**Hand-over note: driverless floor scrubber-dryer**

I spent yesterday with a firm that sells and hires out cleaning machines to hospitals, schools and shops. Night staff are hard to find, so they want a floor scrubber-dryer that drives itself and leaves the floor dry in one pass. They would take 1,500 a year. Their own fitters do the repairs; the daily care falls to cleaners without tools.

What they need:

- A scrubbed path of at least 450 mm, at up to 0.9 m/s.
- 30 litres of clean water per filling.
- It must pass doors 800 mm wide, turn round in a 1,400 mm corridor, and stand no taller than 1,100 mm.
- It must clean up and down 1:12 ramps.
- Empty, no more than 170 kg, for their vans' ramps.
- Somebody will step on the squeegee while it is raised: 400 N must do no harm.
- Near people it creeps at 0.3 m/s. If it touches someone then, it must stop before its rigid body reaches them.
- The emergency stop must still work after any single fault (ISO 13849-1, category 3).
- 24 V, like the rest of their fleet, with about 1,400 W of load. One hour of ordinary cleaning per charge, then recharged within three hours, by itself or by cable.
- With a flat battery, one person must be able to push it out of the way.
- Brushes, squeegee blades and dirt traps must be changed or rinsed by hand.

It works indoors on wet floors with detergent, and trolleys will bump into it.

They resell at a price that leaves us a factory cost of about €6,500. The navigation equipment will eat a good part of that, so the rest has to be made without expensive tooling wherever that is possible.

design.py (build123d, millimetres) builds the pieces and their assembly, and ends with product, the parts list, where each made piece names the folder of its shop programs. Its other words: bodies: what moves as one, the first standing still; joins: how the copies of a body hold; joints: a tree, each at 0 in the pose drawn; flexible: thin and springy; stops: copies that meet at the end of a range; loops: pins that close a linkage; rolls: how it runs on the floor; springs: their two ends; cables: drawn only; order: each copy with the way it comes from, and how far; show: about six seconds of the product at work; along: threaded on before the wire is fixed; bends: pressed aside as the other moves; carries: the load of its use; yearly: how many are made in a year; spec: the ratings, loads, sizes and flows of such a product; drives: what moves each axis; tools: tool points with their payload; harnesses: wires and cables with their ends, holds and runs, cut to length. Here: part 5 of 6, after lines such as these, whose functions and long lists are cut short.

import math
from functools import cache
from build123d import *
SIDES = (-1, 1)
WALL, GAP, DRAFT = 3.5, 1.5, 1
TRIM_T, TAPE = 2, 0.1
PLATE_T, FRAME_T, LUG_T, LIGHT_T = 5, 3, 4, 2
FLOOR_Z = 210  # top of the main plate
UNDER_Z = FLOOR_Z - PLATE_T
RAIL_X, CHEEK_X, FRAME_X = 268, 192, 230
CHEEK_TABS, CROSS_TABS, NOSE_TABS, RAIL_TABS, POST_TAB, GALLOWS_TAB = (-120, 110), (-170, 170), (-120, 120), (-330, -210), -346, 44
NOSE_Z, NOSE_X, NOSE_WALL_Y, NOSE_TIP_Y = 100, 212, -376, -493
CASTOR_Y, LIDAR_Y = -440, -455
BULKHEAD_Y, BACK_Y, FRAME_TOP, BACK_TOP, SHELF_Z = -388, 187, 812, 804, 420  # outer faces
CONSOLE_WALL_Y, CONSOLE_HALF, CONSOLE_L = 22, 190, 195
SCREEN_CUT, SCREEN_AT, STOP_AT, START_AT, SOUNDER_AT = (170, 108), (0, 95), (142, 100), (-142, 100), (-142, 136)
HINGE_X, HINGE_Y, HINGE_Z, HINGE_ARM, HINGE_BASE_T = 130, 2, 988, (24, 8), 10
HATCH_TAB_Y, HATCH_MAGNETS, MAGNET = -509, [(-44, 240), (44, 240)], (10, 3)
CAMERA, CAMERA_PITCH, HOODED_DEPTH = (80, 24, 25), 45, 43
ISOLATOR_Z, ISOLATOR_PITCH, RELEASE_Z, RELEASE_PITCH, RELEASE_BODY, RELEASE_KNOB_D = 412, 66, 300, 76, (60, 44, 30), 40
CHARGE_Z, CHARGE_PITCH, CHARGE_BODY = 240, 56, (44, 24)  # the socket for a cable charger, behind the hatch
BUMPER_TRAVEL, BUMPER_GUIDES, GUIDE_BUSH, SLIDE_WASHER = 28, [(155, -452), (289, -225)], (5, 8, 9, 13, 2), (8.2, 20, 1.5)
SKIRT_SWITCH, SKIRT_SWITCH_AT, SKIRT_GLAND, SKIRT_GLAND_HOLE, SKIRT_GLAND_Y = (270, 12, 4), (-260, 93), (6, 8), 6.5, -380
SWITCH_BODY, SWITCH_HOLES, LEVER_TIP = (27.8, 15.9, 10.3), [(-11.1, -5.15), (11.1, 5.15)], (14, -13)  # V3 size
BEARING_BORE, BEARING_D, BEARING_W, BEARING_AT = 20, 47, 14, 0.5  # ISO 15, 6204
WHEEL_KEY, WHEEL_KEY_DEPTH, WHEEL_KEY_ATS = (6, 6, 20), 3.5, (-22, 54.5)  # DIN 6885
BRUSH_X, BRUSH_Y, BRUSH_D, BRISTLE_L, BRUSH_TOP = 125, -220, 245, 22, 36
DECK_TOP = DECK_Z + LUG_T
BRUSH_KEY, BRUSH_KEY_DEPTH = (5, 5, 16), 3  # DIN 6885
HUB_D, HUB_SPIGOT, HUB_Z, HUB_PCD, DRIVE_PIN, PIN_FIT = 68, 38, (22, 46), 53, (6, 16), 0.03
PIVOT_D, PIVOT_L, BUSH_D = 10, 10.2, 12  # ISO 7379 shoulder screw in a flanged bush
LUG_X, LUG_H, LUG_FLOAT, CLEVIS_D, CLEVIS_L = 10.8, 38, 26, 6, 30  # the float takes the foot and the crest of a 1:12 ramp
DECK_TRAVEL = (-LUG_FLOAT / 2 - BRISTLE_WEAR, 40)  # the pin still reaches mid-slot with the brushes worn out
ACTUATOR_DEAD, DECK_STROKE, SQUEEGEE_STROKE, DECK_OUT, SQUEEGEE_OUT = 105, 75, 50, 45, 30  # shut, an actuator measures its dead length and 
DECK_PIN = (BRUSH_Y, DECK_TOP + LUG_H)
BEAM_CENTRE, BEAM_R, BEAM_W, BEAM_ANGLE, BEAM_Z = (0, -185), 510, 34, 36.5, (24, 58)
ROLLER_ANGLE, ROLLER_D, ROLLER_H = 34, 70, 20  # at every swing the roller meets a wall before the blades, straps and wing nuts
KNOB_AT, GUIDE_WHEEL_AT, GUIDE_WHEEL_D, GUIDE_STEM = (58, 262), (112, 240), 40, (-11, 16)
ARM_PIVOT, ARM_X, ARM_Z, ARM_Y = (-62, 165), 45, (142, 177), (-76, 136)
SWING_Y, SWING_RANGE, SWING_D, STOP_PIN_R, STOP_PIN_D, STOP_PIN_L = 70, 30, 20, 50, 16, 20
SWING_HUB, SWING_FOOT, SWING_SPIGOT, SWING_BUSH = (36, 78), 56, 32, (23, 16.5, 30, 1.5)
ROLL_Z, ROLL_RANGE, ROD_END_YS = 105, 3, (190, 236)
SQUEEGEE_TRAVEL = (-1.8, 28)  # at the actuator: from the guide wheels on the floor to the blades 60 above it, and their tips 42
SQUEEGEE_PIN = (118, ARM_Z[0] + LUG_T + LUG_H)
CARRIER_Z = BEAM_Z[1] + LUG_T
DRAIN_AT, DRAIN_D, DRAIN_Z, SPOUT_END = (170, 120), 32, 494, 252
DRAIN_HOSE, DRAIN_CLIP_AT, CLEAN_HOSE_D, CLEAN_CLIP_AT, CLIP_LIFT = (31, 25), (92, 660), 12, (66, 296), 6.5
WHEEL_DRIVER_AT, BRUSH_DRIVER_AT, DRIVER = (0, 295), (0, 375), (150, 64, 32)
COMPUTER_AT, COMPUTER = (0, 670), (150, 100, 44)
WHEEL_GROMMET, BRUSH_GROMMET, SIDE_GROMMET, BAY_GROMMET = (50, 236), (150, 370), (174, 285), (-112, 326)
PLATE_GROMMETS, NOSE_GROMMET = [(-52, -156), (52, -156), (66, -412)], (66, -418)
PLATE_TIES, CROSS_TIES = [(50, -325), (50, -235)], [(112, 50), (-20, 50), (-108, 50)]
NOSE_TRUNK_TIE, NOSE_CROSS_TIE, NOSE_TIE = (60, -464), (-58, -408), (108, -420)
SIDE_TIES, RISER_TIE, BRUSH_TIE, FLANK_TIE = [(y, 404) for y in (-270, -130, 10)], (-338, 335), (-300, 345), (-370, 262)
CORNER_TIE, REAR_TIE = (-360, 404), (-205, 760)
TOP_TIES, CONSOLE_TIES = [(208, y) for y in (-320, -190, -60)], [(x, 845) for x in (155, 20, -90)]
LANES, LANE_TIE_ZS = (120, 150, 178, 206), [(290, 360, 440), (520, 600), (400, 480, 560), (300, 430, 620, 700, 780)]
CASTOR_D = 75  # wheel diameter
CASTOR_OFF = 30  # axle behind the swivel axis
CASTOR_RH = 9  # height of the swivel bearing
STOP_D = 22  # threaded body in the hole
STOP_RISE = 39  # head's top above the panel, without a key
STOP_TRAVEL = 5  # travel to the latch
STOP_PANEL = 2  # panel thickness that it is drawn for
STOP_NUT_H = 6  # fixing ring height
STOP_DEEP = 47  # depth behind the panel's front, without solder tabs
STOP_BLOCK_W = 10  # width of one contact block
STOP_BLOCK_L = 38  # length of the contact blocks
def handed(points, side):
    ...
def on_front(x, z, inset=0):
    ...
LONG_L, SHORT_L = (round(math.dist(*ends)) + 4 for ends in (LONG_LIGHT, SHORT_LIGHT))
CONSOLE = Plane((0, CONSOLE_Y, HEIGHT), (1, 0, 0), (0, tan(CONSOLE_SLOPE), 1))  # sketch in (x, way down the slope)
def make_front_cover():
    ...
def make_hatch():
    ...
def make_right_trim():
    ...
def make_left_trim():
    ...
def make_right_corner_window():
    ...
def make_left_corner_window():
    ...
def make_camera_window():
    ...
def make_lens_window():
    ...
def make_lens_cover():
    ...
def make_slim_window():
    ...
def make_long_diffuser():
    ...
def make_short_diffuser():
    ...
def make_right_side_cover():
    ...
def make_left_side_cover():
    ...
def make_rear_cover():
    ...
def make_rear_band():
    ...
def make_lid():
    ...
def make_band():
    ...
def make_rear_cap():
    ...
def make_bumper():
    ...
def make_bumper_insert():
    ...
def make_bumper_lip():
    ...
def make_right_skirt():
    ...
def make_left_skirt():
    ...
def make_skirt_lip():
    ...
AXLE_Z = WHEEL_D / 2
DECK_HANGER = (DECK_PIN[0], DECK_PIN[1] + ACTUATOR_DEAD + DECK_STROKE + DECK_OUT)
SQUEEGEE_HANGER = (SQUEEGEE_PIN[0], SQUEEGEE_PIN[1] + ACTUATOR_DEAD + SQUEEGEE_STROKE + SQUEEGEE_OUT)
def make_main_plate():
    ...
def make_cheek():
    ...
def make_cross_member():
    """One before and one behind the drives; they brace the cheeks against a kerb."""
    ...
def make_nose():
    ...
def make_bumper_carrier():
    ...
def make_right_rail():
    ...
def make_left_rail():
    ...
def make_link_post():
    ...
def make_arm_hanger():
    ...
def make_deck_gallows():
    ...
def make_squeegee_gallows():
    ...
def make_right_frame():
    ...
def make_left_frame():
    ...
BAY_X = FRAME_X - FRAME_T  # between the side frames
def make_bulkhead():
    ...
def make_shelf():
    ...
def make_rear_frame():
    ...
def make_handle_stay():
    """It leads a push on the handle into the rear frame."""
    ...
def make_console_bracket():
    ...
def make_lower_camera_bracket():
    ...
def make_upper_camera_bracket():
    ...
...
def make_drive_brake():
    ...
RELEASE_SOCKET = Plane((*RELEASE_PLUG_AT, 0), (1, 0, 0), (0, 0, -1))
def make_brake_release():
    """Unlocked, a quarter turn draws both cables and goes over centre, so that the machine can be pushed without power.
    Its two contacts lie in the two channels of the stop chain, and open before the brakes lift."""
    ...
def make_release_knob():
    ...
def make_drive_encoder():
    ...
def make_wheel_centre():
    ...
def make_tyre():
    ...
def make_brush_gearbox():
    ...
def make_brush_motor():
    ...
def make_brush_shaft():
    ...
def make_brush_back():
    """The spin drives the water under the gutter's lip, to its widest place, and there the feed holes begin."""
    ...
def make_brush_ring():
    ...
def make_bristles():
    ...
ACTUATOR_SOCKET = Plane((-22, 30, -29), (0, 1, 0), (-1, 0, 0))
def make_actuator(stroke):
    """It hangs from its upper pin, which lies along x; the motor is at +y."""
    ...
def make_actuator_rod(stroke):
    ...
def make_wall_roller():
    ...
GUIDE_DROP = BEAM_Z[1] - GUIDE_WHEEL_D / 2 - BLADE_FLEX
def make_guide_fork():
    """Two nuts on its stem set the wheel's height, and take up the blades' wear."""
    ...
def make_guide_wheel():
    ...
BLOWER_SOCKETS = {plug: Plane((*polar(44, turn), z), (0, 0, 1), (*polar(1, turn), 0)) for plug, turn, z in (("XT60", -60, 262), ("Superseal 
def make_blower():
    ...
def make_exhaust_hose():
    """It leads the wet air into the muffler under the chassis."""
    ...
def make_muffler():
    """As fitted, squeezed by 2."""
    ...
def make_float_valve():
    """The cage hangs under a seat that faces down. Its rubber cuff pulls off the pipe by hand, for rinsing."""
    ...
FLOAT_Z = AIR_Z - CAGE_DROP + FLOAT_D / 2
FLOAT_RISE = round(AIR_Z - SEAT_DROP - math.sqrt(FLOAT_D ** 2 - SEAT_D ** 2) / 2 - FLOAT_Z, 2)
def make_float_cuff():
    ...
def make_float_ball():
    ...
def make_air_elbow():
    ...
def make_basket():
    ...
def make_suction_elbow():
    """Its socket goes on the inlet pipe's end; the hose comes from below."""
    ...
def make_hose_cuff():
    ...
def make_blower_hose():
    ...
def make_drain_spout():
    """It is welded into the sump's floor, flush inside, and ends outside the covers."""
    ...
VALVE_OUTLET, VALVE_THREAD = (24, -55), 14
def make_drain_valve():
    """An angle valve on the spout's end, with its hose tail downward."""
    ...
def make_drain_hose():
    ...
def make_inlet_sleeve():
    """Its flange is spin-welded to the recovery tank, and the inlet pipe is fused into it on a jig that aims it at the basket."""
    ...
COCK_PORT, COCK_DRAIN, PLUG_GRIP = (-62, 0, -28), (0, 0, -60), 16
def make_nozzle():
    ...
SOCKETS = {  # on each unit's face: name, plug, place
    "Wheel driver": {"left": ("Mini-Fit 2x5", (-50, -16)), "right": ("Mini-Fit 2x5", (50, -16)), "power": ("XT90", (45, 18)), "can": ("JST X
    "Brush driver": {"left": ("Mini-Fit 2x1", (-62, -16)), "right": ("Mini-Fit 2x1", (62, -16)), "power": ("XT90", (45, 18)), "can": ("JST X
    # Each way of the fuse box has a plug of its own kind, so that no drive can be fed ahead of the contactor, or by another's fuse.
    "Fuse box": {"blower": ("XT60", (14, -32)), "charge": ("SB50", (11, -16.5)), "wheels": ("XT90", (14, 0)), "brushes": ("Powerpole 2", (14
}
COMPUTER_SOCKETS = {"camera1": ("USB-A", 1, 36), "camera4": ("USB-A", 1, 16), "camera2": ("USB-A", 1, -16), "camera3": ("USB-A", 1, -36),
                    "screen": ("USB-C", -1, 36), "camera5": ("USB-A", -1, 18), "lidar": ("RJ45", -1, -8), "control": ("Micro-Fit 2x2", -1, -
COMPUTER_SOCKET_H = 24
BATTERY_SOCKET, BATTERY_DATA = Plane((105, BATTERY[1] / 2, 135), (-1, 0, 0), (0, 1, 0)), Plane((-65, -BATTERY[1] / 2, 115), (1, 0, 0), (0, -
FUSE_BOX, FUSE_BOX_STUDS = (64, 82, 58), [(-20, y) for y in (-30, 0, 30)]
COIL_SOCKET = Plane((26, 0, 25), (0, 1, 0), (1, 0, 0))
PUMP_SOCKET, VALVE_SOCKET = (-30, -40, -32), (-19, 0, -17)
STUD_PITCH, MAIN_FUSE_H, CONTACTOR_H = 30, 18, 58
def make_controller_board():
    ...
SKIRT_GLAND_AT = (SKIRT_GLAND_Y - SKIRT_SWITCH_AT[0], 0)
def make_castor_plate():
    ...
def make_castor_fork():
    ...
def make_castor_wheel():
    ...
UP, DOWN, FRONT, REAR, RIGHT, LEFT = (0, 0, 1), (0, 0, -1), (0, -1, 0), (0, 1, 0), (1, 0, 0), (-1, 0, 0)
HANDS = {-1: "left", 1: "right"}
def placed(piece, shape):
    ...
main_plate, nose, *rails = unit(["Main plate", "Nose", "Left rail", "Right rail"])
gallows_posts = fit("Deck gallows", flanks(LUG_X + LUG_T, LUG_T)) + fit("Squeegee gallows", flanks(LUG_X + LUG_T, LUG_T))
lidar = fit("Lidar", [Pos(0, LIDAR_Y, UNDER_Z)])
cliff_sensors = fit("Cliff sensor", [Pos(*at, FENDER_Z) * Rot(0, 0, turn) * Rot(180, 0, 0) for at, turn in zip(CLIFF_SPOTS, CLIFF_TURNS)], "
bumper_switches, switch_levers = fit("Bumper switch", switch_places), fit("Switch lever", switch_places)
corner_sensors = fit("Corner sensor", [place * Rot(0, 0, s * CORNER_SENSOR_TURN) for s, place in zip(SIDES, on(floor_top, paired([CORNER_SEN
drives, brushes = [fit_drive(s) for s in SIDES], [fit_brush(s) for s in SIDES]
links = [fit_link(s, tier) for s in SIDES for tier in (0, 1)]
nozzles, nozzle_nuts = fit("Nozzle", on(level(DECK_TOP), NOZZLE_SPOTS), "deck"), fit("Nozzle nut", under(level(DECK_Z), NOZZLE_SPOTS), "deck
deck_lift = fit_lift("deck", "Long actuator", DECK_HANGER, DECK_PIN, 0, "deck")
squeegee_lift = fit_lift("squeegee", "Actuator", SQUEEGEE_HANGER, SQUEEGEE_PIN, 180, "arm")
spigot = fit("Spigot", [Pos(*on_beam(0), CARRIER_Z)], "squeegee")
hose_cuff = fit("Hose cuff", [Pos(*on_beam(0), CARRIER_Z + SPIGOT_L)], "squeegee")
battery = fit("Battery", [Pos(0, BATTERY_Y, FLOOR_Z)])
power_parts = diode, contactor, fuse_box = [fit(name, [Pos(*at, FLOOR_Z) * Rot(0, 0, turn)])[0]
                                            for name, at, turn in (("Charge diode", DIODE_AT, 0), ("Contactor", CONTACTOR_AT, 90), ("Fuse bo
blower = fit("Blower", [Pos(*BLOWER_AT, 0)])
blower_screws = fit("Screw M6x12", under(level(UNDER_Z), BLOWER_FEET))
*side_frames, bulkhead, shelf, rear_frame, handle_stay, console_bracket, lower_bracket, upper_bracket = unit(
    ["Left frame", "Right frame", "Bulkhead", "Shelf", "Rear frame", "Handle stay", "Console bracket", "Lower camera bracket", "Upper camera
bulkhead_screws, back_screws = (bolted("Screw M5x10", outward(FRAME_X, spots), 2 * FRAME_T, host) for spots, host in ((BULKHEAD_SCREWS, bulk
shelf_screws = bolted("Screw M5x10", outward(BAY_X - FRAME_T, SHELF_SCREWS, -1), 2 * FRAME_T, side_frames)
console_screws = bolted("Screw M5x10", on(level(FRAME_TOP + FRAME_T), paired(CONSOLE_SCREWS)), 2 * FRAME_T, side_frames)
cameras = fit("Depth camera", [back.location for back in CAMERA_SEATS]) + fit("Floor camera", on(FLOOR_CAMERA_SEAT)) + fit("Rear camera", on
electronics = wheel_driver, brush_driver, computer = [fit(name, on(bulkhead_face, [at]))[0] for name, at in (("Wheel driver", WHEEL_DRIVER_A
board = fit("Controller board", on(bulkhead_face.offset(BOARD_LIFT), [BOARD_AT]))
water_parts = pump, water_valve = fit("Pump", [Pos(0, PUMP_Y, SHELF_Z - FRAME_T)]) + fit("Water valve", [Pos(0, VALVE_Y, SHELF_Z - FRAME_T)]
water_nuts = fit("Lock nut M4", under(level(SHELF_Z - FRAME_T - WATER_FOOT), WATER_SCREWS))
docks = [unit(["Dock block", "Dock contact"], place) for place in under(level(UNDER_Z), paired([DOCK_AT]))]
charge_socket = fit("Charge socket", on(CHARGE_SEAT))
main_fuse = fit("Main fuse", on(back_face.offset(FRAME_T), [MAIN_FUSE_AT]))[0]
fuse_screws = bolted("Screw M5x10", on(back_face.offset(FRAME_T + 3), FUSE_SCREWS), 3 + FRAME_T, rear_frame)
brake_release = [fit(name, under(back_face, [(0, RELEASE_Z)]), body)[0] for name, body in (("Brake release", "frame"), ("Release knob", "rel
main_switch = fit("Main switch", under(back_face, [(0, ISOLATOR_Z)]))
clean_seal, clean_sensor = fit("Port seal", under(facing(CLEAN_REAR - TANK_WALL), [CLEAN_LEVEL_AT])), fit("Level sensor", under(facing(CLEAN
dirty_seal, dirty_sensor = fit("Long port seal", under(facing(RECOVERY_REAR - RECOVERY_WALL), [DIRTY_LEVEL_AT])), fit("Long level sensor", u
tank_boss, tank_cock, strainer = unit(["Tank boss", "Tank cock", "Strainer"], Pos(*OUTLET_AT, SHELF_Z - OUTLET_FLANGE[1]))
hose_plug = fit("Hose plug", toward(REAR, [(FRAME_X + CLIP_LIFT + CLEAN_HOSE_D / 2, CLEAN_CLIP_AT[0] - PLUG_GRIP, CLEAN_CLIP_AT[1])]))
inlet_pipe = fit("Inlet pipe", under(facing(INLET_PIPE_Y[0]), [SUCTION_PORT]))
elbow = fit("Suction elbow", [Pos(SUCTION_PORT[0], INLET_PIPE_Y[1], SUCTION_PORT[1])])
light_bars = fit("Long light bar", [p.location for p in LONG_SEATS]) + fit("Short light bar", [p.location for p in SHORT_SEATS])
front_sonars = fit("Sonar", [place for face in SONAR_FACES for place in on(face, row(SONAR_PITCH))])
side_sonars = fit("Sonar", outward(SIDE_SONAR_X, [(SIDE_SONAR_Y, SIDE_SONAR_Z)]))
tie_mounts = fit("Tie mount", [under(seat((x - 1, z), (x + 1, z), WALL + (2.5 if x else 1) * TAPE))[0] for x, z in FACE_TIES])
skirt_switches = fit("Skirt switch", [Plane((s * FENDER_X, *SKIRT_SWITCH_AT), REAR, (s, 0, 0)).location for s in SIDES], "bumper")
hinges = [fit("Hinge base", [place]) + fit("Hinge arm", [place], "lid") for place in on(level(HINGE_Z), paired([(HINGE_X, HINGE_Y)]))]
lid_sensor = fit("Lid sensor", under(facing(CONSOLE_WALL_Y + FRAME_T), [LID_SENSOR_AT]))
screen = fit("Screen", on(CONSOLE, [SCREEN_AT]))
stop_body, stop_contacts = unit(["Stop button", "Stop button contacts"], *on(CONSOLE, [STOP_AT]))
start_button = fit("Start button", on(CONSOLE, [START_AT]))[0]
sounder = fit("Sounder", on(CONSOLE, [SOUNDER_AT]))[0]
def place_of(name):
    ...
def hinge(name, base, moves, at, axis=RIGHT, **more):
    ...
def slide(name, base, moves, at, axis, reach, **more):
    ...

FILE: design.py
JOINTS = [
    *(hinge(f"{hand} wheel", "frame", f"{hand} wheel", (s * (CHEEK_X + BEARING_W), 0, AXLE_Z)) for s, hand in HANDS.items()),
    hinge("castor swivel", "frame", "castor fork", (0, CASTOR_Y, NOSE_Z - CASTOR_RH), UP),
    hinge("castor wheel", "castor fork", "castor wheel", (0, CASTOR_Y + CASTOR_OFF, CASTOR_D / 2)),
    hinge("deck actuator", "frame", "deck actuator", (0, *DECK_HANGER)),
    slide("deck lift", "deck actuator", "deck rod", (0, *DECK_PIN), UP, DECK_TRAVEL),
    *(hinge(link["body"], "frame", link["body"], link["root"]) for link in links),  # the actuators set the range of links, deck and arm
    hinge("deck", links[0]["body"], "deck", links[0]["tip"]),
    *(hinge(f"{hand} brush", "deck", f"{hand} brush", (s * BRUSH_X, BRUSH_Y, DECK_TOP), UP) for s, hand in HANDS.items()),
    hinge("squeegee actuator", "frame", "squeegee actuator", (0, *SQUEEGEE_HANGER)),
    slide("squeegee lift", "squeegee actuator", "squeegee rod", (0, *SQUEEGEE_PIN), UP, SQUEEGEE_TRAVEL),
    hinge("arm", "frame", "arm", (0, *ARM_PIVOT)),
    hinge("squeegee swing", "arm", "swing", (0, SWING_Y, SWING_TOP - 10), UP, range=(-SWING_RANGE, SWING_RANGE), holds_by="load"),
    hinge("squeegee roll", "swing", "squeegee", (0, ROD_END_YS[0], ROLL_Z), REAR, range=(-ROLL_RANGE, ROLL_RANGE), after={"squeegee lift": SQUEEGEE_TRAVEL[1]}, holds_by="load"),
    *(hinge(f"{hand} roller", "squeegee", f"{hand} roller", (*spot, CARRIER_Z + ROLLER_H / 2), UP) for hand, spot in zip(HANDS.values(), ROLLER_SPOTS)),
    *(hinge(f"{hand} guide wheel", "squeegee", f"{hand} guide wheel", (s * GUIDE_WHEEL_AT[0], GUIDE_WHEEL_AT[1], BEAM_Z[1] - GUIDE_DROP)) for s, hand in HANDS.items()),
    hinge("lid", "frame", "lid", (0, HINGE_Y, HINGE_Z), LEFT, range=(0, 80), holds_by=hinges[0]),
    hinge("brake release", "frame", "release knob", (0, BACK_Y + RELEASE_BODY[2] - 10, RELEASE_Z), REAR, range=(0, 90), holds_by=brake_release),
    slide("bumper", "frame", "bumper", (0, BUMPER_GUIDES[0][1], NOSE_Z), REAR, (0, BUMPER_TRAVEL)),
    slide("float", "frame", "float", (*FLOAT_AT, FLOAT_Z), UP, (0, FLOAT_RISE), holds_by="load"),
    slide("stop button", "frame", "stop head", tuple(CONSOLE.from_local_coords((*STOP_AT, STOP_RISE))), tuple(-CONSOLE.z_dir), (0, STOP_TRAVEL)),
]

# Cut lengths of the harnesses, from stop to stop
CUT_LENGTHS = {
    "Battery": [135, 140],
    "Fuse to switch": [79],
    "Switch to contactor": [185],
    "Box to contactor": [67],
    "Contactor to box": [67],
    "Blower": [180, 140, 105],
    "Power": [77, 79, 95, 135, 145, 145, 93, 140, 205, 170, 130, 85, 180],
    "Charge": [168, 145, 145, 110, 125, 120, 340],
    "Dock to diode": [69],
    "Socket to left contact": [63],
    "Socket to right contact": [63],
    "Left wheel": [185, 95, 230],
    "Left brush": [280, 280],
    "Left flank": [195, 135, 35, 140, 125, 160],
    "Right wheel": [185, 95, 230],
    "Right brush": [280, 280],
    "Right flank": [195, 135, 35, 140, 125, 160],
    "Computer": [135],
    "CAN": [80, 40, 125, 365],
    "Nose": [110, 85, 75, 220, 70, 115, 150, 55, 17, 155, 70, 210, 65, 17, 155, 85, 210],
    "Face": [325, 36, 95, 175, 43, 70, 45, 43, 95, 175, 43, 70, 43, 45],
    "Bay": [110, 215, 130, 140, 140, 140],
    "Rear": [155, 85, 245, 110, 145, 145, 290, 190, 65, 230, 175, 95, 180, 395, 225],
    "Console": [195, 85, 85, 115, 135, 135, 160, 43, 105, 115, 36, 100, 100, 105, 105, 90, 125, 100],
    "Camera 1": [170],
    "Camera 4": [165],
    "Lower cameras": [90, 75, 85, 170, 90, 135],
    "Lidar": [100, 83, 390],
    "Screen": [170, 185, 115, 135, 135, 95, 290, 240, 155],
    "Pump hose": [47],
    "Left water hose": [410],
    "Right water hose": [410],
    "Supply hose": [58],
    "Clean drain hose": [425],
    "Suction hose": [590],
}


# Wiring
#   BAT+      battery, 25.6 V, 58.5 A with every load at its rating: 70 A fuse, main switch, contactor, fuse box (25 mm2)
#   CHARGE+   30 A from the dock contacts or the socket, through a diode that keeps both dead, a 40 A fuse and the main switch (Charge, AWG8)
#   DRIVE+    behind the contactor: wheel driver 20 A, and 39 A for seconds (30 A fuse, AWG8), brush driver 16 A (20 A fuse, AWG10),
#             blower 17 A (25 A fuse, AWG12) (harnesses Power and Blower)
#   DRIVE_TAP DRIVE+ behind a 3 A fuse (Power, AWG20): here the board precharges the drivers through 23 ohms, and reads their voltage
#   +24V      7.5 A fuse, 5.5 A: controller board, and through it the computer (Computer) and, behind a 0.75 A fuse, the light bars (Face)
#   +24V_AUX  +24V behind a 0.5 A fuse: sounder, lid sensor and the stop chain's second channel (Console)
#   +24V_RUN  +24V through the stop button (Console), 3 A: squeegee actuator (Rear); pump, valve and deck actuator (Bay)
#   +5V, +3V3 from the board, 1.5 A: cliff sensors, bumper and skirt switches (Nose), sonars (Face, flanks), corner sensors (flanks),
#             level sensors and the contactor's mirror contact (Rear), start button (Console), the actuators' potentiometers
#   The stop chain has two channels, each through a contact of the stop button and one of the brake release:
#   ARMED1    from +24V_RUN: contactor coil, precharge, and the wheel driver's STO1 (Rear, CAN)
#   ARMED2    from +24V_AUX: the wheel driver's STO2 and GO. Either STO alone takes the torque off and shuts the brakes.
#   GO        a gate drops it, without software, when a bumper or skirt switch or a cliff sensor trips: the wheel driver then stops both wheels,
#             and only backs off at a crawl. The controller is the second channel: it reads the same sensors and GO, and drops STO and contactor.
#   A watchdog drops GO, both STOs and the contactor 45 ms after the controller's last pulse. MIRROR and STO_OK are read before each start.
#   The wheel driver feeds each wheel's motor, brake and encoder (wheel harnesses); without power the brakes shut.
#   The brush driver feeds both brush motors (brush harnesses). Cameras and screen hang on USB, the lidar on Ethernet.
#   The battery's BMS reports charge, current and temperature on the CAN bus, and ends the bus.
def sensor(signal):
    return ["+5V", "GND", signal]


def actuator_nets(name):
    return [f"{name}_A", f"{name}_B", "+3V3", f"{name}_POT", "GND"]


LOOMS = {  # each socket of the board: family, ways, and the nets of the ends that it serves, in the order of its pins
    "J1": ("Mini-Fit", 4, {"box": ["+24V", "GND", "DRIVE_TAP"]}),
    "J2": ("Micro-Fit", 4, {"computer": ["+24V", "GND", "CANH", "CANL"]}),
    "J3": ("JST XH", 7, {"brushes": ["CANH", "CANL", "GND"], "wheels": ["STO1", "STO_OK", "STO2", "GO"]}),
    "J4": ("Micro-Fit", 18, {**{f"cliff{k}": sensor(f"CLIFF{k}") for k in (1, 2, 3)}, **{f"bumper{k}": ["+5V", f"BUMPER{k}"] for k in (1, 2)},
                             **{f"skirt{k}": [f"SKIRT{k}", "GND"] for k in (1, 2)}}),
    "J5": ("Micro-Fit", 20, {**{f"sonar{k}": sensor(f"SONAR{k}") for k in (1, 2, 3, 4)},
                             **{f"light{k}": ["+24V_LIGHT", f"{hand}_LIGHT"] for k, hand in enumerate(("LEFT", "RIGHT") * 2, 1)}}),
    "J6": ("JST XH", 6, {"corner": sensor("LEFT_CORNER"), "sonar": sensor("LEFT_SONAR")}),
    "J7": ("JST XH", 6, {"corner": sensor("RIGHT_CORNER"), "sonar": sensor("RIGHT_SONAR")}),
    "J8": ("Micro-Fit", 10, {"pump": ["+24V_RUN", "PUMP"], "valve": ["+24V_RUN", "VALVE"], "actuator": actuator_nets("DECK")}),
    "J9": ("Micro-Fit", 22, {"actuator": actuator_nets("SQUEEGEE"), "coil": ["ARMED1", "COIL", "MIRROR", "GND"], "release": ["+24V_RUN", "ARMED1", "STOP", "ARMED2"],
                             "blower": ["BLOWER_PWM", "GND"], "clean": sensor("CLEAN_LEVEL"), "dirty": sensor("DIRTY_LEVEL")}),
    "J10": ("Micro-Fit", 12, {"stop11": ["+24V"], "stop21": ["+24V_AUX"], "stop22": ["STOP"], "start": ["START", "GND"], "stop12": ["+24V_RUN"],
                              "lid": ["+24V_AUX", "GND", "LID"], "sounder": ["+24V_AUX", "SOUNDER"]}),
}
BOARD_PLUGS = {ref: (family, (sum(ends.values(), []) + [None] * ways)[:ways]) for ref, (family, ways, ends) in LOOMS.items()}
LOAD_AMPS = {"computer": 1.7, "pump": 0.9, "valve": 0.2, "actuator": 2, "coil": 0.2, "release": 0.2, "stop11": 3, "stop12": 3}  # on an end's first two wires
COLOURS = {"+24V": "red", "+24V_LIGHT": "brown", "+24V_AUX": "brown", "+24V_RUN": "orange", "+5V": "pink", "+3V3": "violet", "GND": "black", "CANH": "yellow", "CANL": "green"}
FEEDS = {"wheels": ("WHEELS+", "AWG8", 20), "brushes": ("BRUSHES+", "AWG10", 16), "board": ("+24V", "AWG16", 5.5), "blower": ("BLOWER+", "AWG12", 17)}  # net, wire, amps
MAIN_WIRE, CHARGE_WIRE = ("25 mm2", sum(amps for *_, amps in FEEDS.values())), ("AWG8", 30)
FRAME_DONE, FLOOR_DONE, BACK_DONE = bulkhead_screws[-1], blower_screws[-1], back_screws[-1]
HARNESSES = []


def spot(vector):
    return [round(v, 3) + 0.0 for v in vector]


def port(copy, by, at, out=UP, row=None, **more):
    """An end on a bought unit, given in the unit's own frame."""
    frame = place_of(copy)
    ways = {key: spot(frame.from_local_coords(Vector(way).normalized()) - frame.origin) for key, way in (("out", out), ("row", row)) if way}
    return {"on": copy, "by": by, "at": spot(frame.from_local_coords(at)), **ways, **more}


def face_port(copy, name, height=DRIVER[2], **more):
    plug, at = SOCKETS[copy.rpartition("-")[0]][name]
    return port(copy, plug, (*at, height), UP, RIGHT, **more)


def computer_port(name):
    plug, end, height = COMPUTER_SOCKETS[name]
    return port(computer, plug, (end * COMPUTER[0] / 2, height, COMPUTER_SOCKET_H), (end, 0, 0), UP, keyed="label")


def socket_port(copy, plug, face, **more):
    return port(copy, plug, face.origin, face.z_dir, face.x_dir, **more)


def stud(copy, at, out, axis=UP):
    return port(copy, "ring M6", at, out, axis)


def tied(copy, at, along):
    return {"tie": copy, "at": spot(at), "along": along}


def branch(at, along):
    return {"at": spot(at), "along": along}


def lane(s, k, zs, lift=4):
    """Ties in one of the bulkhead's upright lanes."""
    return {f"wall{z}": tied(bulkhead, (s * LANES[k], BULKHEAD_Y - lift, z), DOWN) for z in zs}


def side_lane(s, lift):
    return {f"side{k}": tied(side_frames[s > 0], (s * (BAY_X - lift), *at), REAR) for k, at in enumerate(SIDE_TIES)}


def top_lane(s):
    return {f"top{k}": tied(side_frames[s > 0], (s * x, y, FRAME_TOP + 3.5), REAR) for k, (x, y) in enumerate(TOP_TIES)}


def through(at, way):
    """Two points that lead through a grommet of the bulkhead, rearward or forward."""
    return [(at[0], BULKHEAD_Y + way * dy, at[1]) for dy in (-14, 14)]


def run(*stops, cover=None):
    return {"via": stops, **({"cover": cover} if cover else {})}


def harness(name, after, ends, holds, runs, **conductors):
    """Notes a harness, with its cut lengths put between the stops of its runs."""
    cuts = iter(CUT_LENGTHS.get(name, ()))
    for one in runs:
        *way, last = one["via"]
        one["via"] = [word for stop in way for word in ((stop, next(cuts, 0)) if isinstance(stop, str) else (spot(stop),))] + [last]
    HARNESSES.append({"name": name, "after": after, "ends": ends, "holds": holds, "runs": runs, **conductors})


def loom(name, after, ref, ends, holds, runs, more=(), **plug):
    """A harness from one socket of the board."""
    wires = []
    for end, nets in LOOMS[ref][2].items():
        for pin, net in enumerate(nets, 1):
            amps = LOAD_AMPS.get(end, 0.1) if pin < 3 else 0.1
            size = "AWG20" if amps > 0.1 or ends[end]["by"].startswith("Superseal") else "AWG24"
            wires.append([net, f"board.{len(wires) + 1}", f"{end}.{pin}", f"{size} {COLOURS.get(net, 'blue' if amps > 0.1 else 'white')}", amps])
    harness(name, after, {"board": {"board": board[0], "ref": ref, **plug}, **ends}, holds, runs, wires=[*wires, *more])


def on_gallows(s, z):
    return tied(gallows_posts[2 + (s > 0)], (s * (LUG_X + LUG_T + 4.5), SQUEEGEE_HANGER[0] + 42, z), UP)


def heavy(net, start, end, size, amps):
    return [net, start, end, f"{size} {'black' if net == 'GND' else 'red'} silicone", amps]


def jumper(name, after, net, start, end, *stops, wire=MAIN_WIRE):
    harness(name, after, {"a": start, "b": end}, {}, [run("a", *stops, "b")], wires=[heavy(net, "a.1", "b.1", *wire)])


def feed(end):
    net, *wire = FEEDS[end]
    return [heavy(name, f"to_{end}.{pin}", f"{end}.{pin}", *wire) for pin, name in enumerate((net, "GND"), 1)]


def box_port(name):
    return face_port(fuse_box, name, FUSE_BOX[2])


def inner_lane(s, lift):
    """Up from the side grommet, and back over the pump's window and the battery's door."""
    return {"riser": tied(side_frames[s > 0], (s * (BAY_X - lift), *RISER_TIE), UP), **side_lane(s, lift)}


def ready_made(name, after, kind, d, start, end, holds, *stops, **more):
    harness(name, after, {"a": start, "b": end}, holds, [run("a", *stops, "b")], cables=[{"kind": kind, "d": d, "from": "a", "to": "b", **more}])


def wire_supply():
    half = STUD_PITCH / 2
    switched, live, minus = (stud(fuse_box, (*at, FUSE_BOX[2]), LEFT) for at in FUSE_BOX_STUDS)
    harness("Battery", BACK_DONE, {"battery": socket_port(battery[0], "SB175", BATTERY_SOCKET), "fuse": stud(main_fuse, (half, 0, MAIN_FUSE_H), FRONT), "minus": minus}, {},
            [run("battery", (128, 145, 355), "fuse"), run("battery", (98, 142, 312), "minus")], wires=[heavy("BAT+", "battery.1", "fuse.1", *MAIN_WIRE), heavy("GND", "battery.2", "minus.1", *MAIN_WIRE)])
    jumper("Fuse to switch", fuse_screws[-1], "FUSED+", stud(main_fuse, (-half, 0, MAIN_FUSE_H), LEFT), stud(main_switch[0], (0, -half, -26), RIGHT, DOWN))
    jumper("Switch to contactor", BACK_DONE, "MAIN+", stud(main_switch[0], (0, half, -26), RIGHT, DOWN), stud(contactor, (half, 0, CONTACTOR_H + 3), RIGHT), (64, 164, 355), (74, 168, 305))
    jumper("Box to contactor", FLOOR_DONE, "MAIN+", live, stud(contactor, (half, 0, CONTACTOR_H), FRONT))
    jumper("Contactor to box", FLOOR_DONE, "DRIVE+", stud(contactor, (-half, 0, CONTACTOR_H), FRONT), switched)
    ties = {f"floor{k}": tied(main_plate, (*at, FLOOR_Z + 5), LEFT) for k, at in enumerate(CROSS_TIES[:2])}
    harness("Blower", FLOOR_DONE, {"to_blower": box_port("blower"), "blower": socket_port(blower[0], "XT60", BLOWER_SOCKETS["XT60"])}, ties,
            [run("to_blower", (178, 62, 312), (158, 52, 262), *ties, (-62, 46, 236), "blower", cover="braid")], wires=feed("blower"))
    outside = {f"side{k}": tied(side_frames[1], (FRAME_X + 9, *at), FRONT) for k, at in enumerate([*SIDE_TIES[::-1], CORNER_TIE])}
    wall, fed = lane(1, 2, (480, 560)), ("wheels", "brushes", "board")
    harness("Power", FRAME_DONE, {**{f"to_{end}": box_port(end) for end in fed}, "wheels": face_port(wheel_driver, "power", keyed="length"),
                                  "brushes": face_port(brush_driver, "power", keyed="length"), "board": {"board": board[0], "ref": "J1"}},
            {**outside, **wall, "root": branch((238, 112, 345), (1, -0.8, 0.8)), "fork": branch((190, -456, 400), LEFT)},
            [*(run(f"to_{end}", "root", cover="twisted") for end in fed), run("root", (250, 70, 385), *outside, (243, -428, 410), (226, -452, 410), "fork", cover="braid"),
             run("fork", (135, -468, 365), (75, -476, 318), "wheels", cover="twisted"), run("fork", (85, -474, 394), "brushes", cover="twisted"),
             run("fork", (162, -430, 420), *wall, (130, -450, 590), "board", cover="twisted")],
            wires=[*(wire for end in fed for wire in feed(end)), ["DRIVE_TAP", "to_board.3", "board.3", "AWG20 blue silicone", 0.1]])


def wire_charge():
    half, side = STUD_PITCH / 2, inner_lane(1, 6.5)
    (_, minus), (_, plus) = docks
    harness("Charge", FRAME_DONE, {"box": box_port("charge"), "diode": stud(diode, (half, 0, MAIN_FUSE_H), FRONT), "minus": stud(minus, (0, 0, -10), FRONT, DOWN)},
            {**side, "fork": branch((SIDE_GROMMET[0], BULKHEAD_Y - 16, SIDE_GROMMET[1]), FRONT)},
            [run("box", (205, 92, 350), (218, 60, 396), *reversed(side), (205, -345, 292), "fork", cover="braid"), run("fork", (162, -452, 262), "diode"),
             run("fork", (135, -455, 275), (60, -474, 236), (0, -474, 216), (-65, -452, 218), "minus")],
            wires=[heavy("CHARGE+", "box.1", "diode.1", *CHARGE_WIRE), heavy("GND", "box.2", "minus.1", *CHARGE_WIRE)])
    jumper("Dock to diode", FLOOR_DONE, "DOCK+", stud(plus, (0, 0, -10), FRONT, DOWN), stud(diode, (-half, 0, MAIN_FUSE_H), FRONT), wire=CHARGE_WIRE)
    for s, contact, net in zip(SIDES, (minus, plus), ("GND", "DOCK+")):
        jumper(f"Socket to {HANDS[s]} contact", FLOOR_DONE, net, port(charge_socket[0], "lead", (s * CHARGE_BODY[0] / 2, 0, -14), (s, 0, 0)), stud(contact, (0, 0, -13), (-s, 0, 0), DOWN), wire=CHARGE_WIRE)


def wire_side(s):
    hand, k = HANDS[s], s > 0
    ties = {f"floor{n}": tied(main_plate, (s * x, y, FLOOR_Z + 5), REAR) for n, (x, y) in enumerate(PLATE_TIES)}
    x, y = PLATE_GROMMETS[k]
    cores = [*((net, f"AWG16 {colour} silicone", 8) for net, colour in (("U", "yellow"), ("V", "green"), ("W", "blue"))),
             *((net, f"AWG22 {colour}", 0.5) for net, colour in (("BRAKE+", "red"), ("BRAKE-", "black"))),
             *((net, f"AWG22 {colour}", 0.1) for net, colour in (("5V", "pink"), ("0V", "black"), ("A", "white"), ("B", "grey"), ("Z", "brown")))]
    harness(f"{hand.title()} wheel", FRAME_DONE, {"driver": face_port(wheel_driver, hand, keyed="side"), "motor": socket_port(drives[k]["motor"][1], "Deutsch 12", DRIVE_SOCKET, keyed="side")}, ties,
            [run("driver", (s * 50, -455, 258), *through(handed([WHEEL_GROMMET], s)[0], 1), *ties, (x, y - 18, FLOOR_Z + 20), (x, y + 8, UNDER_Z - 10), (s * 68, -100, 178), "motor", cover="braid")],
            wires=[[f"{hand.upper()}_{net}", f"driver.{n}", f"motor.{n}", size, amps] for n, (net, size, amps) in enumerate(cores, 1)])
    harness(f"{hand.title()} brush", FRAME_DONE, {"driver": face_port(brush_driver, hand, keyed="side"), "motor": port(brushes[k]["motor"][1], "lead", (0, 0, DECK_TOP + 180))},
            {"side": tied(side_frames[k], (s * (BAY_X - 4), *BRUSH_TIE), REAR)},
            [run("driver", (s * 105, -452, 364), *through(handed([BRUSH_GROMMET], s)[0], 1), "side", (s * 200, -215, 375), (s * 135, -212, 345), "motor", cover="braid")],
            wires=[[f"{hand.upper()}_BRUSH{pole}", f"driver.{n}", f"motor.{n}", f"AWG16 {colour} silicone", FEEDS["brushes"][2] / 2] for n, pole, colour in ((1, "+", "red"), (2, "-", "black"))])
    wall = lane(s, 3, (430, 300), 3)
    loom(f"{hand.title()} flank", FRAME_DONE, ("J6", "J7")[k], {"corner": port(corner_sensors[k], "lead", (0, 7, 14), REAR), "sonar": sonar_port(side_sonars[k])},
         {**wall, "fork": branch((s * (LANES[3] - 3), BULKHEAD_Y - 10, 268), DOWN), "outside": tied(side_frames[k], (s * (FRAME_X + 2.5), *FLANK_TIE), REAR)},
         [run("board", (s * 130, -428, 468), (s * 195, -408, 465), *wall, "fork", cover="tape"), run("fork", (s * 180, -436, 222), (s * 142, -448, 217), "corner", cover="tape"),
          run("fork", (s * 212, -424, 246), (s * 238, -422, 252), "outside", (s * 250, -315, 330), "sonar", cover="tape")], keyed="side")


def sonar_port(copy):
    return port(copy, "JST PH 3", (0, 0, -14), DOWN, RIGHT, keyed="label")


def actuator_port(lift):
    return socket_port(lift["actuator"][0], "M8 5", ACTUATOR_SOCKET)


def wire_board():
    loom("Computer", FRAME_DONE, "J2", {"computer": computer_port("control")}, {}, [run("board", (-85, -445, 590), (-108, -422, 628), "computer", cover="twisted")])
    loom("CAN", FRAME_DONE, "J3", {"brushes": face_port(brush_driver, "can"), "wheels": face_port(wheel_driver, "can"), "battery": socket_port(battery[0], "M8 3", BATTERY_DATA)},
         {"fork": branch((-43, -452, 415), DOWN)},
         [run("board", "fork", cover="twisted"), run("fork", "brushes", cover="twisted"), run("fork", (-44, -455, 353), "wheels", cover="twisted"),
          run("wheels", (-78, -448, 316), *through((BAY_GROMMET[0] + 7, BAY_GROMMET[1] - 7), 1), (-72, -250, 318), "battery", cover="twisted")],
         [[net, f"wheels.{pin + len(LOOMS['J3'][2]['wheels'])}", f"{end}.{pin}", f"AWG26 {COLOURS[net]}", 0.1] for end in ("brushes", "battery") for pin, net in enumerate(LOOMS["J3"][2]["brushes"], 1)])

    wall, low = lane(1, 0, (440, 360, 290), 4.5), NOSE_Z - 3
    holds = {**wall, "fork": branch((*NOSE_GROMMET, NOSE_Z + 4), DOWN), "nose": tied(nose, (*NOSE_TRUNK_TIE, low), FRONT), "cross": tied(nose, (*NOSE_CROSS_TIE, low), LEFT)}
    runs = [run("board", (108, -438, 485), *wall, (76, -408, 248), (*NOSE_GROMMET, 150), "fork", cover="braid"), run("fork", (64, -436, 82), "nose", (52, -505, 92), (22, -512, 88), "cliff2", cover="sleeve")]
    for k, (s, way) in enumerate(zip(SIDES, ([(48, -398, 86), (0, -392, 94), "cross"], [(80, -420, 84)]))):
        holds.update({f"tie{k}": tied(nose, (s * NOSE_TIE[0], NOSE_TIE[1], low), RIGHT), f"fork{k}": branch((s * (NOSE_TIE[0] + 16), NOSE_TIE[1], low - 3), (s, 0, -0.4))})
        runs += [run("fork", *way, f"tie{k}", f"fork{k}", (s * 170, -400, 76), (s * 212, -408, 86), f"cliff{2 + s}", cover="sleeve"), run(f"fork{k}", (s * 138, -440, 74), f"bumper{k + 1}", cover="sleeve"),
                 run(f"fork{k}", (s * 165, -392, 80), (s * 240, -380, 80), f"skirt{k + 1}", cover="sleeve")]
    loom("Nose", FRAME_DONE, "J4", {**{f"cliff{k}": port(copy, "lead", (0, -7, 12), FRONT) for k, copy in enumerate(cliff_sensors, 1)},
                                    **{f"bumper{k}": port(copy, "lead", (0, 0, -SWITCH_BODY[2]), DOWN) for k, copy in enumerate(bumper_switches, 1)},
                                    **{f"skirt{k}": port(copy, "lead", (*SKIRT_GLAND_AT, -SKIRT_GLAND[1]), DOWN) for k, copy in enumerate(skirt_switches, 1)}}, holds, runs)

    root, *flanking = (tied(mount, place_of(mount).from_local_coords((0, 0, TIE_MOUNT_H + 4.5)), DOWN) for mount in tie_mounts)
    holds = {"root": root, "fork": branch(on_front(0, 435, 18), DOWN)}
    runs = [run("board", (38, -452, 596), (32, -470, 640), (-8, -484, 630), (0, -500, 545), "root", "fork", cover="braid")]  # slack to pull the cover off
    for k, s in enumerate(SIDES):
        holds.update({f"cheek{k}": flanking[k], f"fork{k}": branch((s * 132, -496, 335), (0, 0.5, -1))})
        runs += [run("fork", (s * 40, -505, 405), f"light{k + 1}", cover="tape"), run("fork", on_front(s * 45, 390, 20), on_front(s * 80, 398, 26), on_front(s * 112, 398, 22), f"cheek{k}", f"fork{k}", cover="tape"),
                 *(run(f"fork{k}", end, cover="tape") for end in (f"light{k + 3}", f"sonar{2 * k + 1}", f"sonar{2 * k + 2}"))]
    lights = {f"light{k}": port(copy, "lead", (length / 2 - 9, 0, -WALL - TAPE - 4), DOWN) for k, (copy, length) in enumerate(zip(light_bars, (LONG_L, LONG_L, SHORT_L, SHORT_L)), 1)}
    loom("Face", front_sonars[-1], "J5", {**lights, **{f"sonar{k}": sonar_port(copy) for k, copy in enumerate(front_sonars, 1)}}, holds, runs)
    HARNESSES[-1]["ends"]["board"]["after"] = "@face"

    wall = lane(-1, 0, (440,))
    loom("Bay", FRAME_DONE, "J8", {"pump": port(pump, "JST VH 2", PUMP_SOCKET, LEFT, UP, keyed="length"), "valve": port(water_valve, "JST VH 2", VALVE_SOCKET, LEFT, UP, keyed="length"),
                                   "actuator": actuator_port(deck_lift)},
         {**wall, "fork": branch((-85, -325, 335), (0.5, 1, 0)), "beak": tied(gallows_posts[0], (-LUG_X - LUG_T - 3, DECK_HANGER[0] - GALLOWS_TAB, DECK_HANGER[1] - 48), UP)},
         [run("board", (-108, -438, 482), *wall, (-114, -412, 365), *through(BAY_GROMMET, 1), "fork", cover="braid"), run("fork", (-85, -270, 370), "pump", cover="tape"),
          run("fork", (-75, -295, 385), (-52, -325, 402), "valve", cover="tape"), run("fork", (-45, -285, 266), "beak", (-45, -245, 315), (-72, -208, 304), "actuator", cover="sleeve")])

    wall, side = lane(-1, 2, (480, 400), 5), inner_lane(-1, 5)
    loom("Rear", FRAME_DONE, "J9", {"actuator": actuator_port(squeegee_lift), "coil": socket_port(contactor, "Superseal 4", COIL_SOCKET),
                                    "blower": socket_port(blower[0], "Superseal 2", BLOWER_SOCKETS["Superseal 2"]), "release": socket_port(brake_release[0], "Micro-Fit 2x2", RELEASE_SOCKET),
                                    **{end: port(copy, "JST PH 3", (0, 0, 6), UP, RIGHT, keyed="length") for end, copy in (("clean", clean_sensor[0]), ("dirty", dirty_sensor[0]))}},
         {**wall, **side, "floor": tied(main_plate, (*CROSS_TIES[2], FLOOR_Z + 5), RIGHT), "foot": on_gallows(-1, 262), "head": on_gallows(-1, 325)},
         [run("board", (-135, -440, 526), *wall, (-176, -415, 320), *through(handed([SIDE_GROMMET], -1)[0], 1), *side, (-221, 54, 376), (-212, 58, 310), (-188, 52, 248), "floor", (-58, 72, 218), (-45, 140, 222), "foot", "head", cover="braid"),
          run("head", (-26, 132, 375), (0, 92, 386), (50, 92, 378), (70, 88, 356), "actuator", cover="sleeve"), run("foot", (-18, 178, 226), (18, 186, 222), (62, 174, 228), "coil", cover="sleeve"),
          run("foot", (-40, 135, 298), "blower", cover="sleeve"), run("head", (-40, 140, 370), (-42, 122, 440), "clean", cover="tape"),
          run("head", (-55, 140, 375), (-58, 162, 470), (-56, 184, 540), (-52, 192, 595), (-52, 208, 643), "dirty", cover="tape"),
          run("head", (-22, 160, 380), (0, 160, 394), (26, 156, 378), (30, 152, 325), "release", cover="sleeve")])

    wall, top = lane(1, 3, (620, 700, 780)), top_lane(1)
    right, middle, left = (tied(console_bracket, (x, CONSOLE_WALL_Y + FRAME_T + 4, z), LEFT) for x, z in CONSOLE_TIES)
    terminals = {f"stop{block}{end}": port(stop_contacts, "ferrule", (x * STOP_BLOCK_W / 2, y * STOP_BLOCK_L / 2, 8 - STOP_DEEP), (0, y, 0))
                 for block, x in zip((1, 2), SIDES) for end, y in zip((1, 2), SIDES)}
    loom("Console", console_screws[-1], "J10", {**terminals, "start": port(start_button, "JST XH 2", (0, 0, -32), DOWN, RIGHT), "lid": port(lid_sensor[0], "lead", (0, 0, 18)),
                                                "sounder": port(sounder, "JST PH 2", (0, 0, -32), DOWN, RIGHT)},
         {**wall, **top, "right": right, "middle": middle, "left": left, "fork1": branch((118, 42, 848), (-1, 1, 0)), "fork2": branch((-120, 40, 852), (-1, 1, 0.5))},
         [run("board", (150, -440, 548), *wall, (TOP_TIES[0][0], -385, FRAME_TOP + 6), *top, (200, 36, 828), "right", "fork1", "middle", "left", "fork2", cover="braid"),
          *(run("fork1", end) for end in terminals), run("fork2", "start", cover="tape"), run("fork2", (-125, 66, 915), "lid", cover="sleeve"), run("fork2", "sounder", cover="tape")])


def wire_data():
    def camera_port(copy):
        return port(copy, "USB-C", (CAMERA[0] / 2, 0, 10), RIGHT, REAR)

    for k, points in ((1, [(125, -440, 745), (95, -478, 784)]), (4, [(135, -440, 695), (100, -470, 730)])):
        ready_made(f"Camera {k}", FRAME_DONE, "USB cable", 4, computer_port(f"camera{k}"), camera_port(cameras[k - 1]), {}, *points, amps=0.5)
    wall = lane(1, 1, (600, 520), 5)
    harness("Lower cameras", FRAME_DONE, {**{f"computer{k}": computer_port(f"camera{k}") for k in (2, 3)}, **{f"camera{k}": camera_port(cameras[k - 1]) for k in (2, 3)}},
            {**wall, "fork": branch((102, -492, 415), DOWN)},
            [run("computer2", "wall600"), run("computer3", "wall600"), run(*wall, "fork", cover="ties"), run("fork", "camera2"), run("fork", (100, -502, 345), "camera3")],
            cables=[{"kind": "USB cable", "d": 4, "from": f"computer{k}", "to": f"camera{k}", "amps": 0.5} for k in (2, 3)])
    wall = lane(-1, 1, (600, 520))
    ready_made("Lidar", FRAME_DONE, "Cat6", 5.5, computer_port("lidar"), port(lidar[0], "RJ45", (0, 0, 0), UP, RIGHT), wall, *wall, (-110, -468, 430), (-12, -475, 320), amps=0.2)
    wall, top = lane(-1, 3, (780,)), top_lane(-1)
    harness("Screen", console_screws[-1], {"computer1": computer_port("screen"), "computer2": computer_port("camera5"), "screen": port(screen[0], "USB-C", (0, 30, -22), DOWN, RIGHT), "camera": camera_port(cameras[4])},
            {**wall, **top, "fork": branch((-205, 30, 818), REAR), "back": tied(rear_frame, (REAR_TIE[0], BACK_Y + 3, REAR_TIE[1]), DOWN)},
            [run("computer1", (-180, -404, 716), *wall), run("computer2", (-190, -404, 702), *wall), run(*wall, (-TOP_TIES[0][0], -385, FRAME_TOP + 6), *top, "fork", cover="ties"),
             run("fork", (-175, 66, 822), (-40, 62, 826), "screen"), run("fork", (-205, 160, 826), (-205, 194, 816), (-205, 198, 790), "back", (-212, 204, 660), "camera")],
            cables=[{"kind": "USB cable", "d": 4.5, "from": "computer1", "to": "screen", "amps": 1}, {"kind": "USB cable", "d": 4, "from": "computer2", "to": "camera", "amps": 0.5}])

def lay_hoses():
    def hose(name, after, start, end, *points):
        ready_made(name, after, "PU hose 8x5", 8, start, end, {}, *points)

    hose("Pump hose", water_nuts[-1], port(pump, "fitting", (0, -60, -32), FRONT), port(water_valve, "fitting", (0, 13, -32), REAR))
    for s, nozzle in zip(SIDES, nozzles):
        hose(f"{HANDS[s].title()} water hose", shelf_screws[-1], port(water_valve, "fitting", (s * 19, 0, -32), (s, 0, 0)), port(nozzle, "fitting", (0, 0, 20)), (s * 110, -322, 368), (s * 150, -305, 270))
    hose("Supply hose", strainer, port(strainer, "fitting", COCK_PORT, LEFT), port(pump, "fitting", (30, -48, -32), RIGHT))
    ready_made("Clean drain hose", strainer, "PU hose 12x9", CLEAN_HOSE_D, port(tank_cock, "fitting", COCK_DRAIN, DOWN), port(hose_plug[0], "fitting", (0, 0, 0), DOWN),
               {}, (178, -260, 304), (238, -225, 296))
    ready_made("Suction hose", hose_cuff[0], "black corrugated PVC hose 42x38", 42, port(hose_cuff[0], "fitting", (0, 0, 25), on=spigot[0], drawn=hose_cuff[0]),
               port(elbow[0], "fitting", (0, 42, -65), DOWN, on=inlet_pipe[0], drawn=elbow[0]), {}, (0, 370, 400))


wire_supply()
wire_charge()
for side in SIDES:
    wire_side(side)
wire_board()
wire_data()
lay_hoses()

# Materials, finishes and bought units
STEEL, STAINLESS, BUSH_PLASTIC = "mild steel S235", "stainless steel 304", "filled pa6 with solid lubricant"
POWDER, BRIGHT, WHITE, BLACK, SMOKE, OPAL, GREY = "black paint", "stainless steel", "#f0eff4 plastic", "#101018 plastic", "#0e0c24 plastic", "#c4dcff plastic", "#8b8490 plastic"
DRIVE = "brushless planetary gear motor 24 V 200 W, 30:1, 100 rpm, 16 N m, hollow shaft 18, with encoder and spring brake with cable release"
WHEEL = "drive wheel 200 x 50, non-marking polyurethane on aluminium, keyed bore 20, 300 kg"
CASTOR = "swivel castor, top plate 77 x 67, 75 x 30 polyurethane, 100 kg"
BRUSH_DRIVE = "sealed planetary gear motor 24 V 150 W, 11:1, 270 rpm, 4.8 N m"
BRUSH = "disc brush 245, nylon bristles, with steel ring for a magnetic hub"
ACTUATOR = "electric linear actuator 24 V, 500 N, 10 mm/s, stroke {}, self-locking to 1500 N, with end switches and potentiometer"
GUIDE = "fixed castor 40 x 16 on a threaded stem M8 x 27, stainless, 20 kg"
DOCK = "charging contact block, one pole, 40 A"
FLOAT = "ball float shut-off in a hanging cage, spigot 40"
COCK = "three-way cock with 80-mesh bowl strainer, swivel stem G1/2, push-in outlet 8 and union for hose 12 x 9"
RELEASE = "key-locked quarter-turn cable control with over-centre cam, stops, two Bowden cables and two positive-opening NC contacts 24 V 3 A"
SWITCH = "sealed V3 microswitch with leaf lever, 30 V 3 A"
HINGE = "concealed gooseneck torque hinge 5 N m, with a stop at 80 degrees"
STOP = "emergency stop button 22 mm, 40 mm head, twist release, 2 NC"
START = "push button 22 mm, 1 NO, 24 V, IP65"
SOUNDER = "panel buzzer 22 mm with amber warning light, 24 V 1 W, 85 dB, IP65"
PITCHES = {3: 0.5, 5: 0.8, 6: 1, 8: 1.25}
PANEL_NUT = {"male": False, "d": STOP_D, "pitch": 1.5, "from": (0, 0, -STOP_PANEL - STOP_NUT_H), "to": (0, 0, -STOP_PANEL)}


def made(folder, material, finish):
    return {"folder": folder, "material": material, "finish": finish}


def bought(name, material, finish, grams, *threads):
    return {"bought": name, "material": material, "finish": finish, "grams": grams, **({"threads": threads} if threads else {})}


def standard(name):
    return {"bought": name, "material": STAINLESS, "finish": BRIGHT}


def male(d, pitch, start, end):
    return {"male": True, "d": d, "pitch": pitch, "from": (0, 0, start), "to": (0, 0, end)}


def tapped(d, spots, z, depth):
    return [{"male": False, "d": d, "pitch": PITCHES[d], "from": (*spot, z), "to": (*spot, z + depth)} for spot in spots]


def drain_thread(is_male, y, z):
    return {"male": is_male, "d": DRAIN_D, "pitch": 1.5, "from": (0, y - VALVE_THREAD, z), "to": (0, y, z)}


def weld_nut(d, material=STEEL, finish=POWDER):
    return bought(f"square weld nut DIN 928 M{d}, {material}", material, finish, {5: 2, 6: 2.8, 8: 7.4}[d], *tapped(d, [(0, 0)], 0, WELD_NUTS[d][1]))


if __name__ == "__main__":
    assembly = Compound(children=[
        *placed("Main plate", make_main_plate()),  # Main plate
        *placed("Nose", make_nose()),  # Nose
        *placed("Bumper carrier", make_bumper_carrier()),  # Bumper carrier
        *placed("Left rail", make_left_rail()),  # Left rail
        *placed("Right rail", make_right_rail()),  # Right rail
        *placed("Cheek", make_cheek()),  # Cheek
        *placed("Cross member", make_cross_member()),  # Cross member
        *placed("Link post", make_link_post()),  # Link post
        *placed("Arm hanger", make_arm_hanger()),  # Arm hanger
        *placed("Deck gallows", make_deck_gallows()),  # Deck gallows
        *placed("Squeegee gallows", make_squeegee_gallows()),  # Squeegee gallows
        *placed("Left frame", make_left_frame()),  # Left frame
        *placed("Right frame", make_right_frame()),  # Right frame
        *placed("Bulkhead", make_bulkhead()),  # Bulkhead
        *placed("Shelf", make_shelf()),  # Shelf
        *placed("Rear frame", make_rear_frame()),  # Rear frame
        *placed("Handle stay", make_handle_stay()),  # Handle stay
        *placed("Upper spring seat", make_upper_spring_seat()),  # Upper spring seat
        *placed("Console bracket", make_console_bracket()),  # Console bracket
        *placed("Lower camera bracket", make_lower_camera_bracket()),  # Lower camera bracket
        *placed("Upper camera bracket", make_upper_camera_bracket()),  # Upper camera bracket
        *placed("Rear camera bracket", make_rear_camera_bracket()),  # Rear camera bracket
        *placed("Battery strap", make_battery_strap()),  # Battery strap
        *placed("Exhaust baffle", make_exhaust_baffle()),  # Exhaust baffle
        *placed("Axle", make_axle()),  # Axle
        *placed("Deck plate", make_deck_plate()),  # Deck plate
        *placed("Deck upright", make_deck_upright()),  # Deck upright
        *placed("Clevis lug", make_clevis_lug()),  # Clevis lug
        *placed("Link", make_link()),  # Link
        *placed("Skirt clamp", make_skirt_clamp()),  # Skirt clamp
        *placed("Lift arm", make_lift_arm()),  # Lift arm
        *placed("Swing post", make_swing_post()),  # Swing post
        *placed("Post collar", make_post_collar()),  # Post collar
        *placed("Stop pin", make_stop_pin()),  # Stop pin
        *placed("Carrier", make_carrier()),  # Carrier
        *placed("Swing hub", make_swing_hub()),  # Swing hub
        *placed("Roll spindle", make_roll_spindle()),  # Roll spindle
        *placed("Roll stop", make_roll_stop()),  # Roll stop
        *placed("Quadrant", make_quadrant()),  # Quadrant
        *placed("Squeegee plate", make_squeegee_plate()),  # Squeegee plate
        *placed("Spigot", make_spigot()),  # Spigot
        *placed("Front strap", make_front_strap()),  # Front strap
        *placed("Rear strap", make_rear_strap()),  # Rear strap
        *placed("Bumper spring", make_bumper_spring()),  # Bumper spring
        *placed("Deck spring", make_deck_spring()),  # Deck spring
        *placed("Lower spring seat", make_lower_spring_seat()),  # Lower spring seat
        *placed("Bearing housing", make_bearing_housing()),  # Bearing housing
        *placed("Brush hub", make_brush_hub()),  # Brush hub
        *placed("Splash skirt", make_splash_skirt()),  # Splash skirt
        *placed("Squeegee beam", make_squeegee_beam()),  # Squeegee beam
        *placed("Front blade", make_front_blade()),  # Front blade
        *placed("Rear blade", make_rear_blade()),  # Rear blade
        *placed("End flap", make_end_flap()),  # End flap
        *placed("Clean tank", make_clean_tank()),  # Clean tank
        *placed("Recovery tank", make_recovery_tank()),  # Recovery tank
        *placed("Standpipe", make_standpipe()),  # Standpipe
        *placed("Air pipe", make_air_pipe()),  # Air pipe
        *placed("Inlet pipe", make_inlet_pipe()),  # Inlet pipe
        *placed("Fill cap", make_fill_cap()),  # Fill cap
        *placed("Tank cover", make_tank_cover()),  # Tank cover
        *placed("Cover gasket", make_cover_gasket()),  # Cover gasket
        *placed("Neck seal", make_neck_seal()),  # Neck seal
        *placed("Drain shield", make_drain_shield()),  # Drain shield
        *placed("Controller board", make_controller_board()),  # Controller board
        *placed("Front cover", make_front_cover()),  # Front cover
        *placed("Hatch", make_hatch()),  # Hatch
        *placed("Left side cover", make_left_side_cover()),  # Left side cover
        *placed("Right side cover", make_right_side_cover()),  # Right side cover
        *placed("Rear cover", make_rear_cover()),  # Rear cover
        *placed("Rear cap", make_rear_cap()),  # Rear cap
        *placed("Lid", make_lid()),  # Lid
        *placed("Bumper", make_bumper()),  # Bumper
        *placed("Left skirt", make_left_skirt()),  # Left skirt
        *placed("Right skirt", make_right_skirt()),  # Right skirt
        *placed("Band", make_band()),  # Band
        *placed("Rear band", make_rear_band()),  # Rear band
        *placed("Left trim", make_left_trim()),  # Left trim
        *placed("Right trim", make_right_trim()),  # Right trim
        *placed("Left corner window", make_left_corner_window()),  # Left corner window
        *placed("Right corner window", make_right_corner_window()),  # Right corner window
        *placed("Camera window", make_camera_window()),  # Camera window
        *placed("Slim window", make_slim_window()),  # Slim window
        *placed("Bumper insert", make_bumper_insert()),  # Bumper insert
        *placed("Long diffuser", make_long_diffuser()),  # Long diffuser
        *placed("Short diffuser", make_short_diffuser()),  # Short diffuser
        *placed("Bumper lip", make_bumper_lip()),  # Bumper lip
        *placed("Skirt lip", make_skirt_lip()),  # Skirt lip
        *placed("Grey window", make_camera_window()),  # Grey window
        *placed("Lens window", make_lens_window()),  # Lens window
        *placed("Lens cover", make_lens_cover()),  # Lens cover
        *placed("Drive gearbox", make_drive_gearbox()),  # Drive gearbox
        *placed("Drive output", make_drive_output()),  # Drive output
        *placed("Drive motor", make_drive_motor()),  # Drive motor
        *placed("Drive brake", make_drive_brake()),  # Drive brake
        *placed("Drive encoder", make_drive_encoder()),  # Drive encoder
        *placed("Brake release", make_brake_release()),  # Brake release
        *placed("Release knob", make_release_knob()),  # Release knob
        *placed("Wheel centre", make_wheel_centre()),  # Wheel centre
        *placed("Tyre", make_tyre()),  # Tyre
        *placed("Bearing outer ring", make_outer_ring()),  # Bearing outer ring
        *placed("Bearing inner ring", make_inner_ring()),  # Bearing inner ring
        *placed("Bore circlip", make_circlip(41, 49.5, 1.75, 7.3)),  # Bore circlip
        *placed("Shaft circlip", make_circlip(19, 24.2, 1.2, 3.6)),  # Shaft circlip
        *placed("Lip seal", make_lip_seal()),  # Lip seal
        *placed("Axle key", make_key(*WHEEL_KEY)),  # Axle key
        *placed("Brush key", make_key(*BRUSH_KEY)),  # Brush key
        *placed("Castor plate", make_castor_plate()),  # Castor plate
        *placed("Castor fork", make_castor_fork()),  # Castor fork
        *placed("Castor wheel", make_castor_wheel()),  # Castor wheel
        *placed("Brush gearbox", make_brush_gearbox()),  # Brush gearbox
        *placed("Brush motor", make_brush_motor()),  # Brush motor
        *placed("Brush shaft", make_brush_shaft()),  # Brush shaft
        *placed("Brush back", make_brush_back()),  # Brush back
        *placed("Brush ring", make_brush_ring()),  # Brush ring
        *placed("Bristles", make_bristles()),  # Bristles
        *placed("Driving pin", make_pin(*DRIVE_PIN)),  # Driving pin
        *placed("Magnet", make_pin(*MAGNET)),  # Magnet
        *placed("Nozzle", make_nozzle()),  # Nozzle
        *placed("Nozzle nut", make_nut(10, 16, 5)),  # Nozzle nut
        *placed("Actuator", make_actuator(SQUEEGEE_STROKE)),  # Actuator
        *placed("Actuator rod", make_actuator_rod(SQUEEGEE_STROKE)),  # Actuator rod
        *placed("Long actuator", make_actuator(DECK_STROKE)),  # Long actuator
        *placed("Long actuator rod", make_actuator_rod(DECK_STROKE)),  # Long actuator rod
        *placed("Pivot bush", make_flanged_bush(PIVOT_D + 0.04, BUSH_D, 10, 18)),  # Pivot bush
        *placed("Arm bush", make_flanged_bush(PIVOT_D + 0.04, BUSH_D, 7, 18)),  # Arm bush
        *placed("Swing bush", make_flanged_bush(SWING_D + 0.08, *SWING_BUSH)),  # Swing bush
        *placed("Rod end", make_rod_end()),  # Rod end
        *placed("Bumper bush", make_flanged_bush(GUIDE_BUSH[0] + 0.04, *GUIDE_BUSH[1:])),  # Bumper bush
        *placed("Slide washer", make_washer(*SLIDE_WASHER)),  # Slide washer
        *placed("Bumper buffer", make_bumper_buffer()),  # Bumper buffer
        *placed("Pivot screw", make_shoulder_screw(PIVOT_D, PIVOT_L)),  # Pivot screw
        *placed("Roller screw", make_shoulder_screw(PIVOT_D, ROLLER_H + 0.2)),  # Roller screw
        *placed("Clevis screw", make_shoulder_screw(CLEVIS_D, CLEVIS_L)),  # Clevis screw
        *placed("Wall roller", make_wall_roller()),  # Wall roller
        *placed("Guide fork", make_guide_fork()),  # Guide fork
        *placed("Guide wheel", make_guide_wheel()),  # Guide wheel
        *placed("Star knob", make_star_knob()),  # Star knob
        *placed("Hose cuff", make_hose_cuff()),  # Hose cuff
        *placed("Blower hose", make_blower_hose()),  # Blower hose
        *placed("Exhaust hose", make_exhaust_hose()),  # Exhaust hose
        *placed("Muffler", make_muffler()),  # Muffler
        *placed("Inlet sleeve", make_inlet_sleeve()),  # Inlet sleeve
        *placed("Suction elbow", make_suction_elbow()),  # Suction elbow
        *placed("Blower", make_blower()),  # Blower
        *placed("Rubber mount", make_buffer()),  # Rubber mount
        *placed("Float valve", make_float_valve()),  # Float valve
        *placed("Float ball", make_float_ball()),  # Float ball
        *placed("Float cuff", make_float_cuff()),  # Float cuff
        *placed("Air elbow", make_air_elbow()),  # Air elbow
        *placed("Debris basket", make_basket()),  # Debris basket
        *placed("Drain valve", make_drain_valve()),  # Drain valve
        *placed("Drain seal", make_washer(DRAIN_HOSE[1], DRAIN_D, 2)),  # Drain seal
        *placed("Drain spout", make_drain_spout()),  # Drain spout
        *placed("Drain hose", make_drain_hose()),  # Drain hose
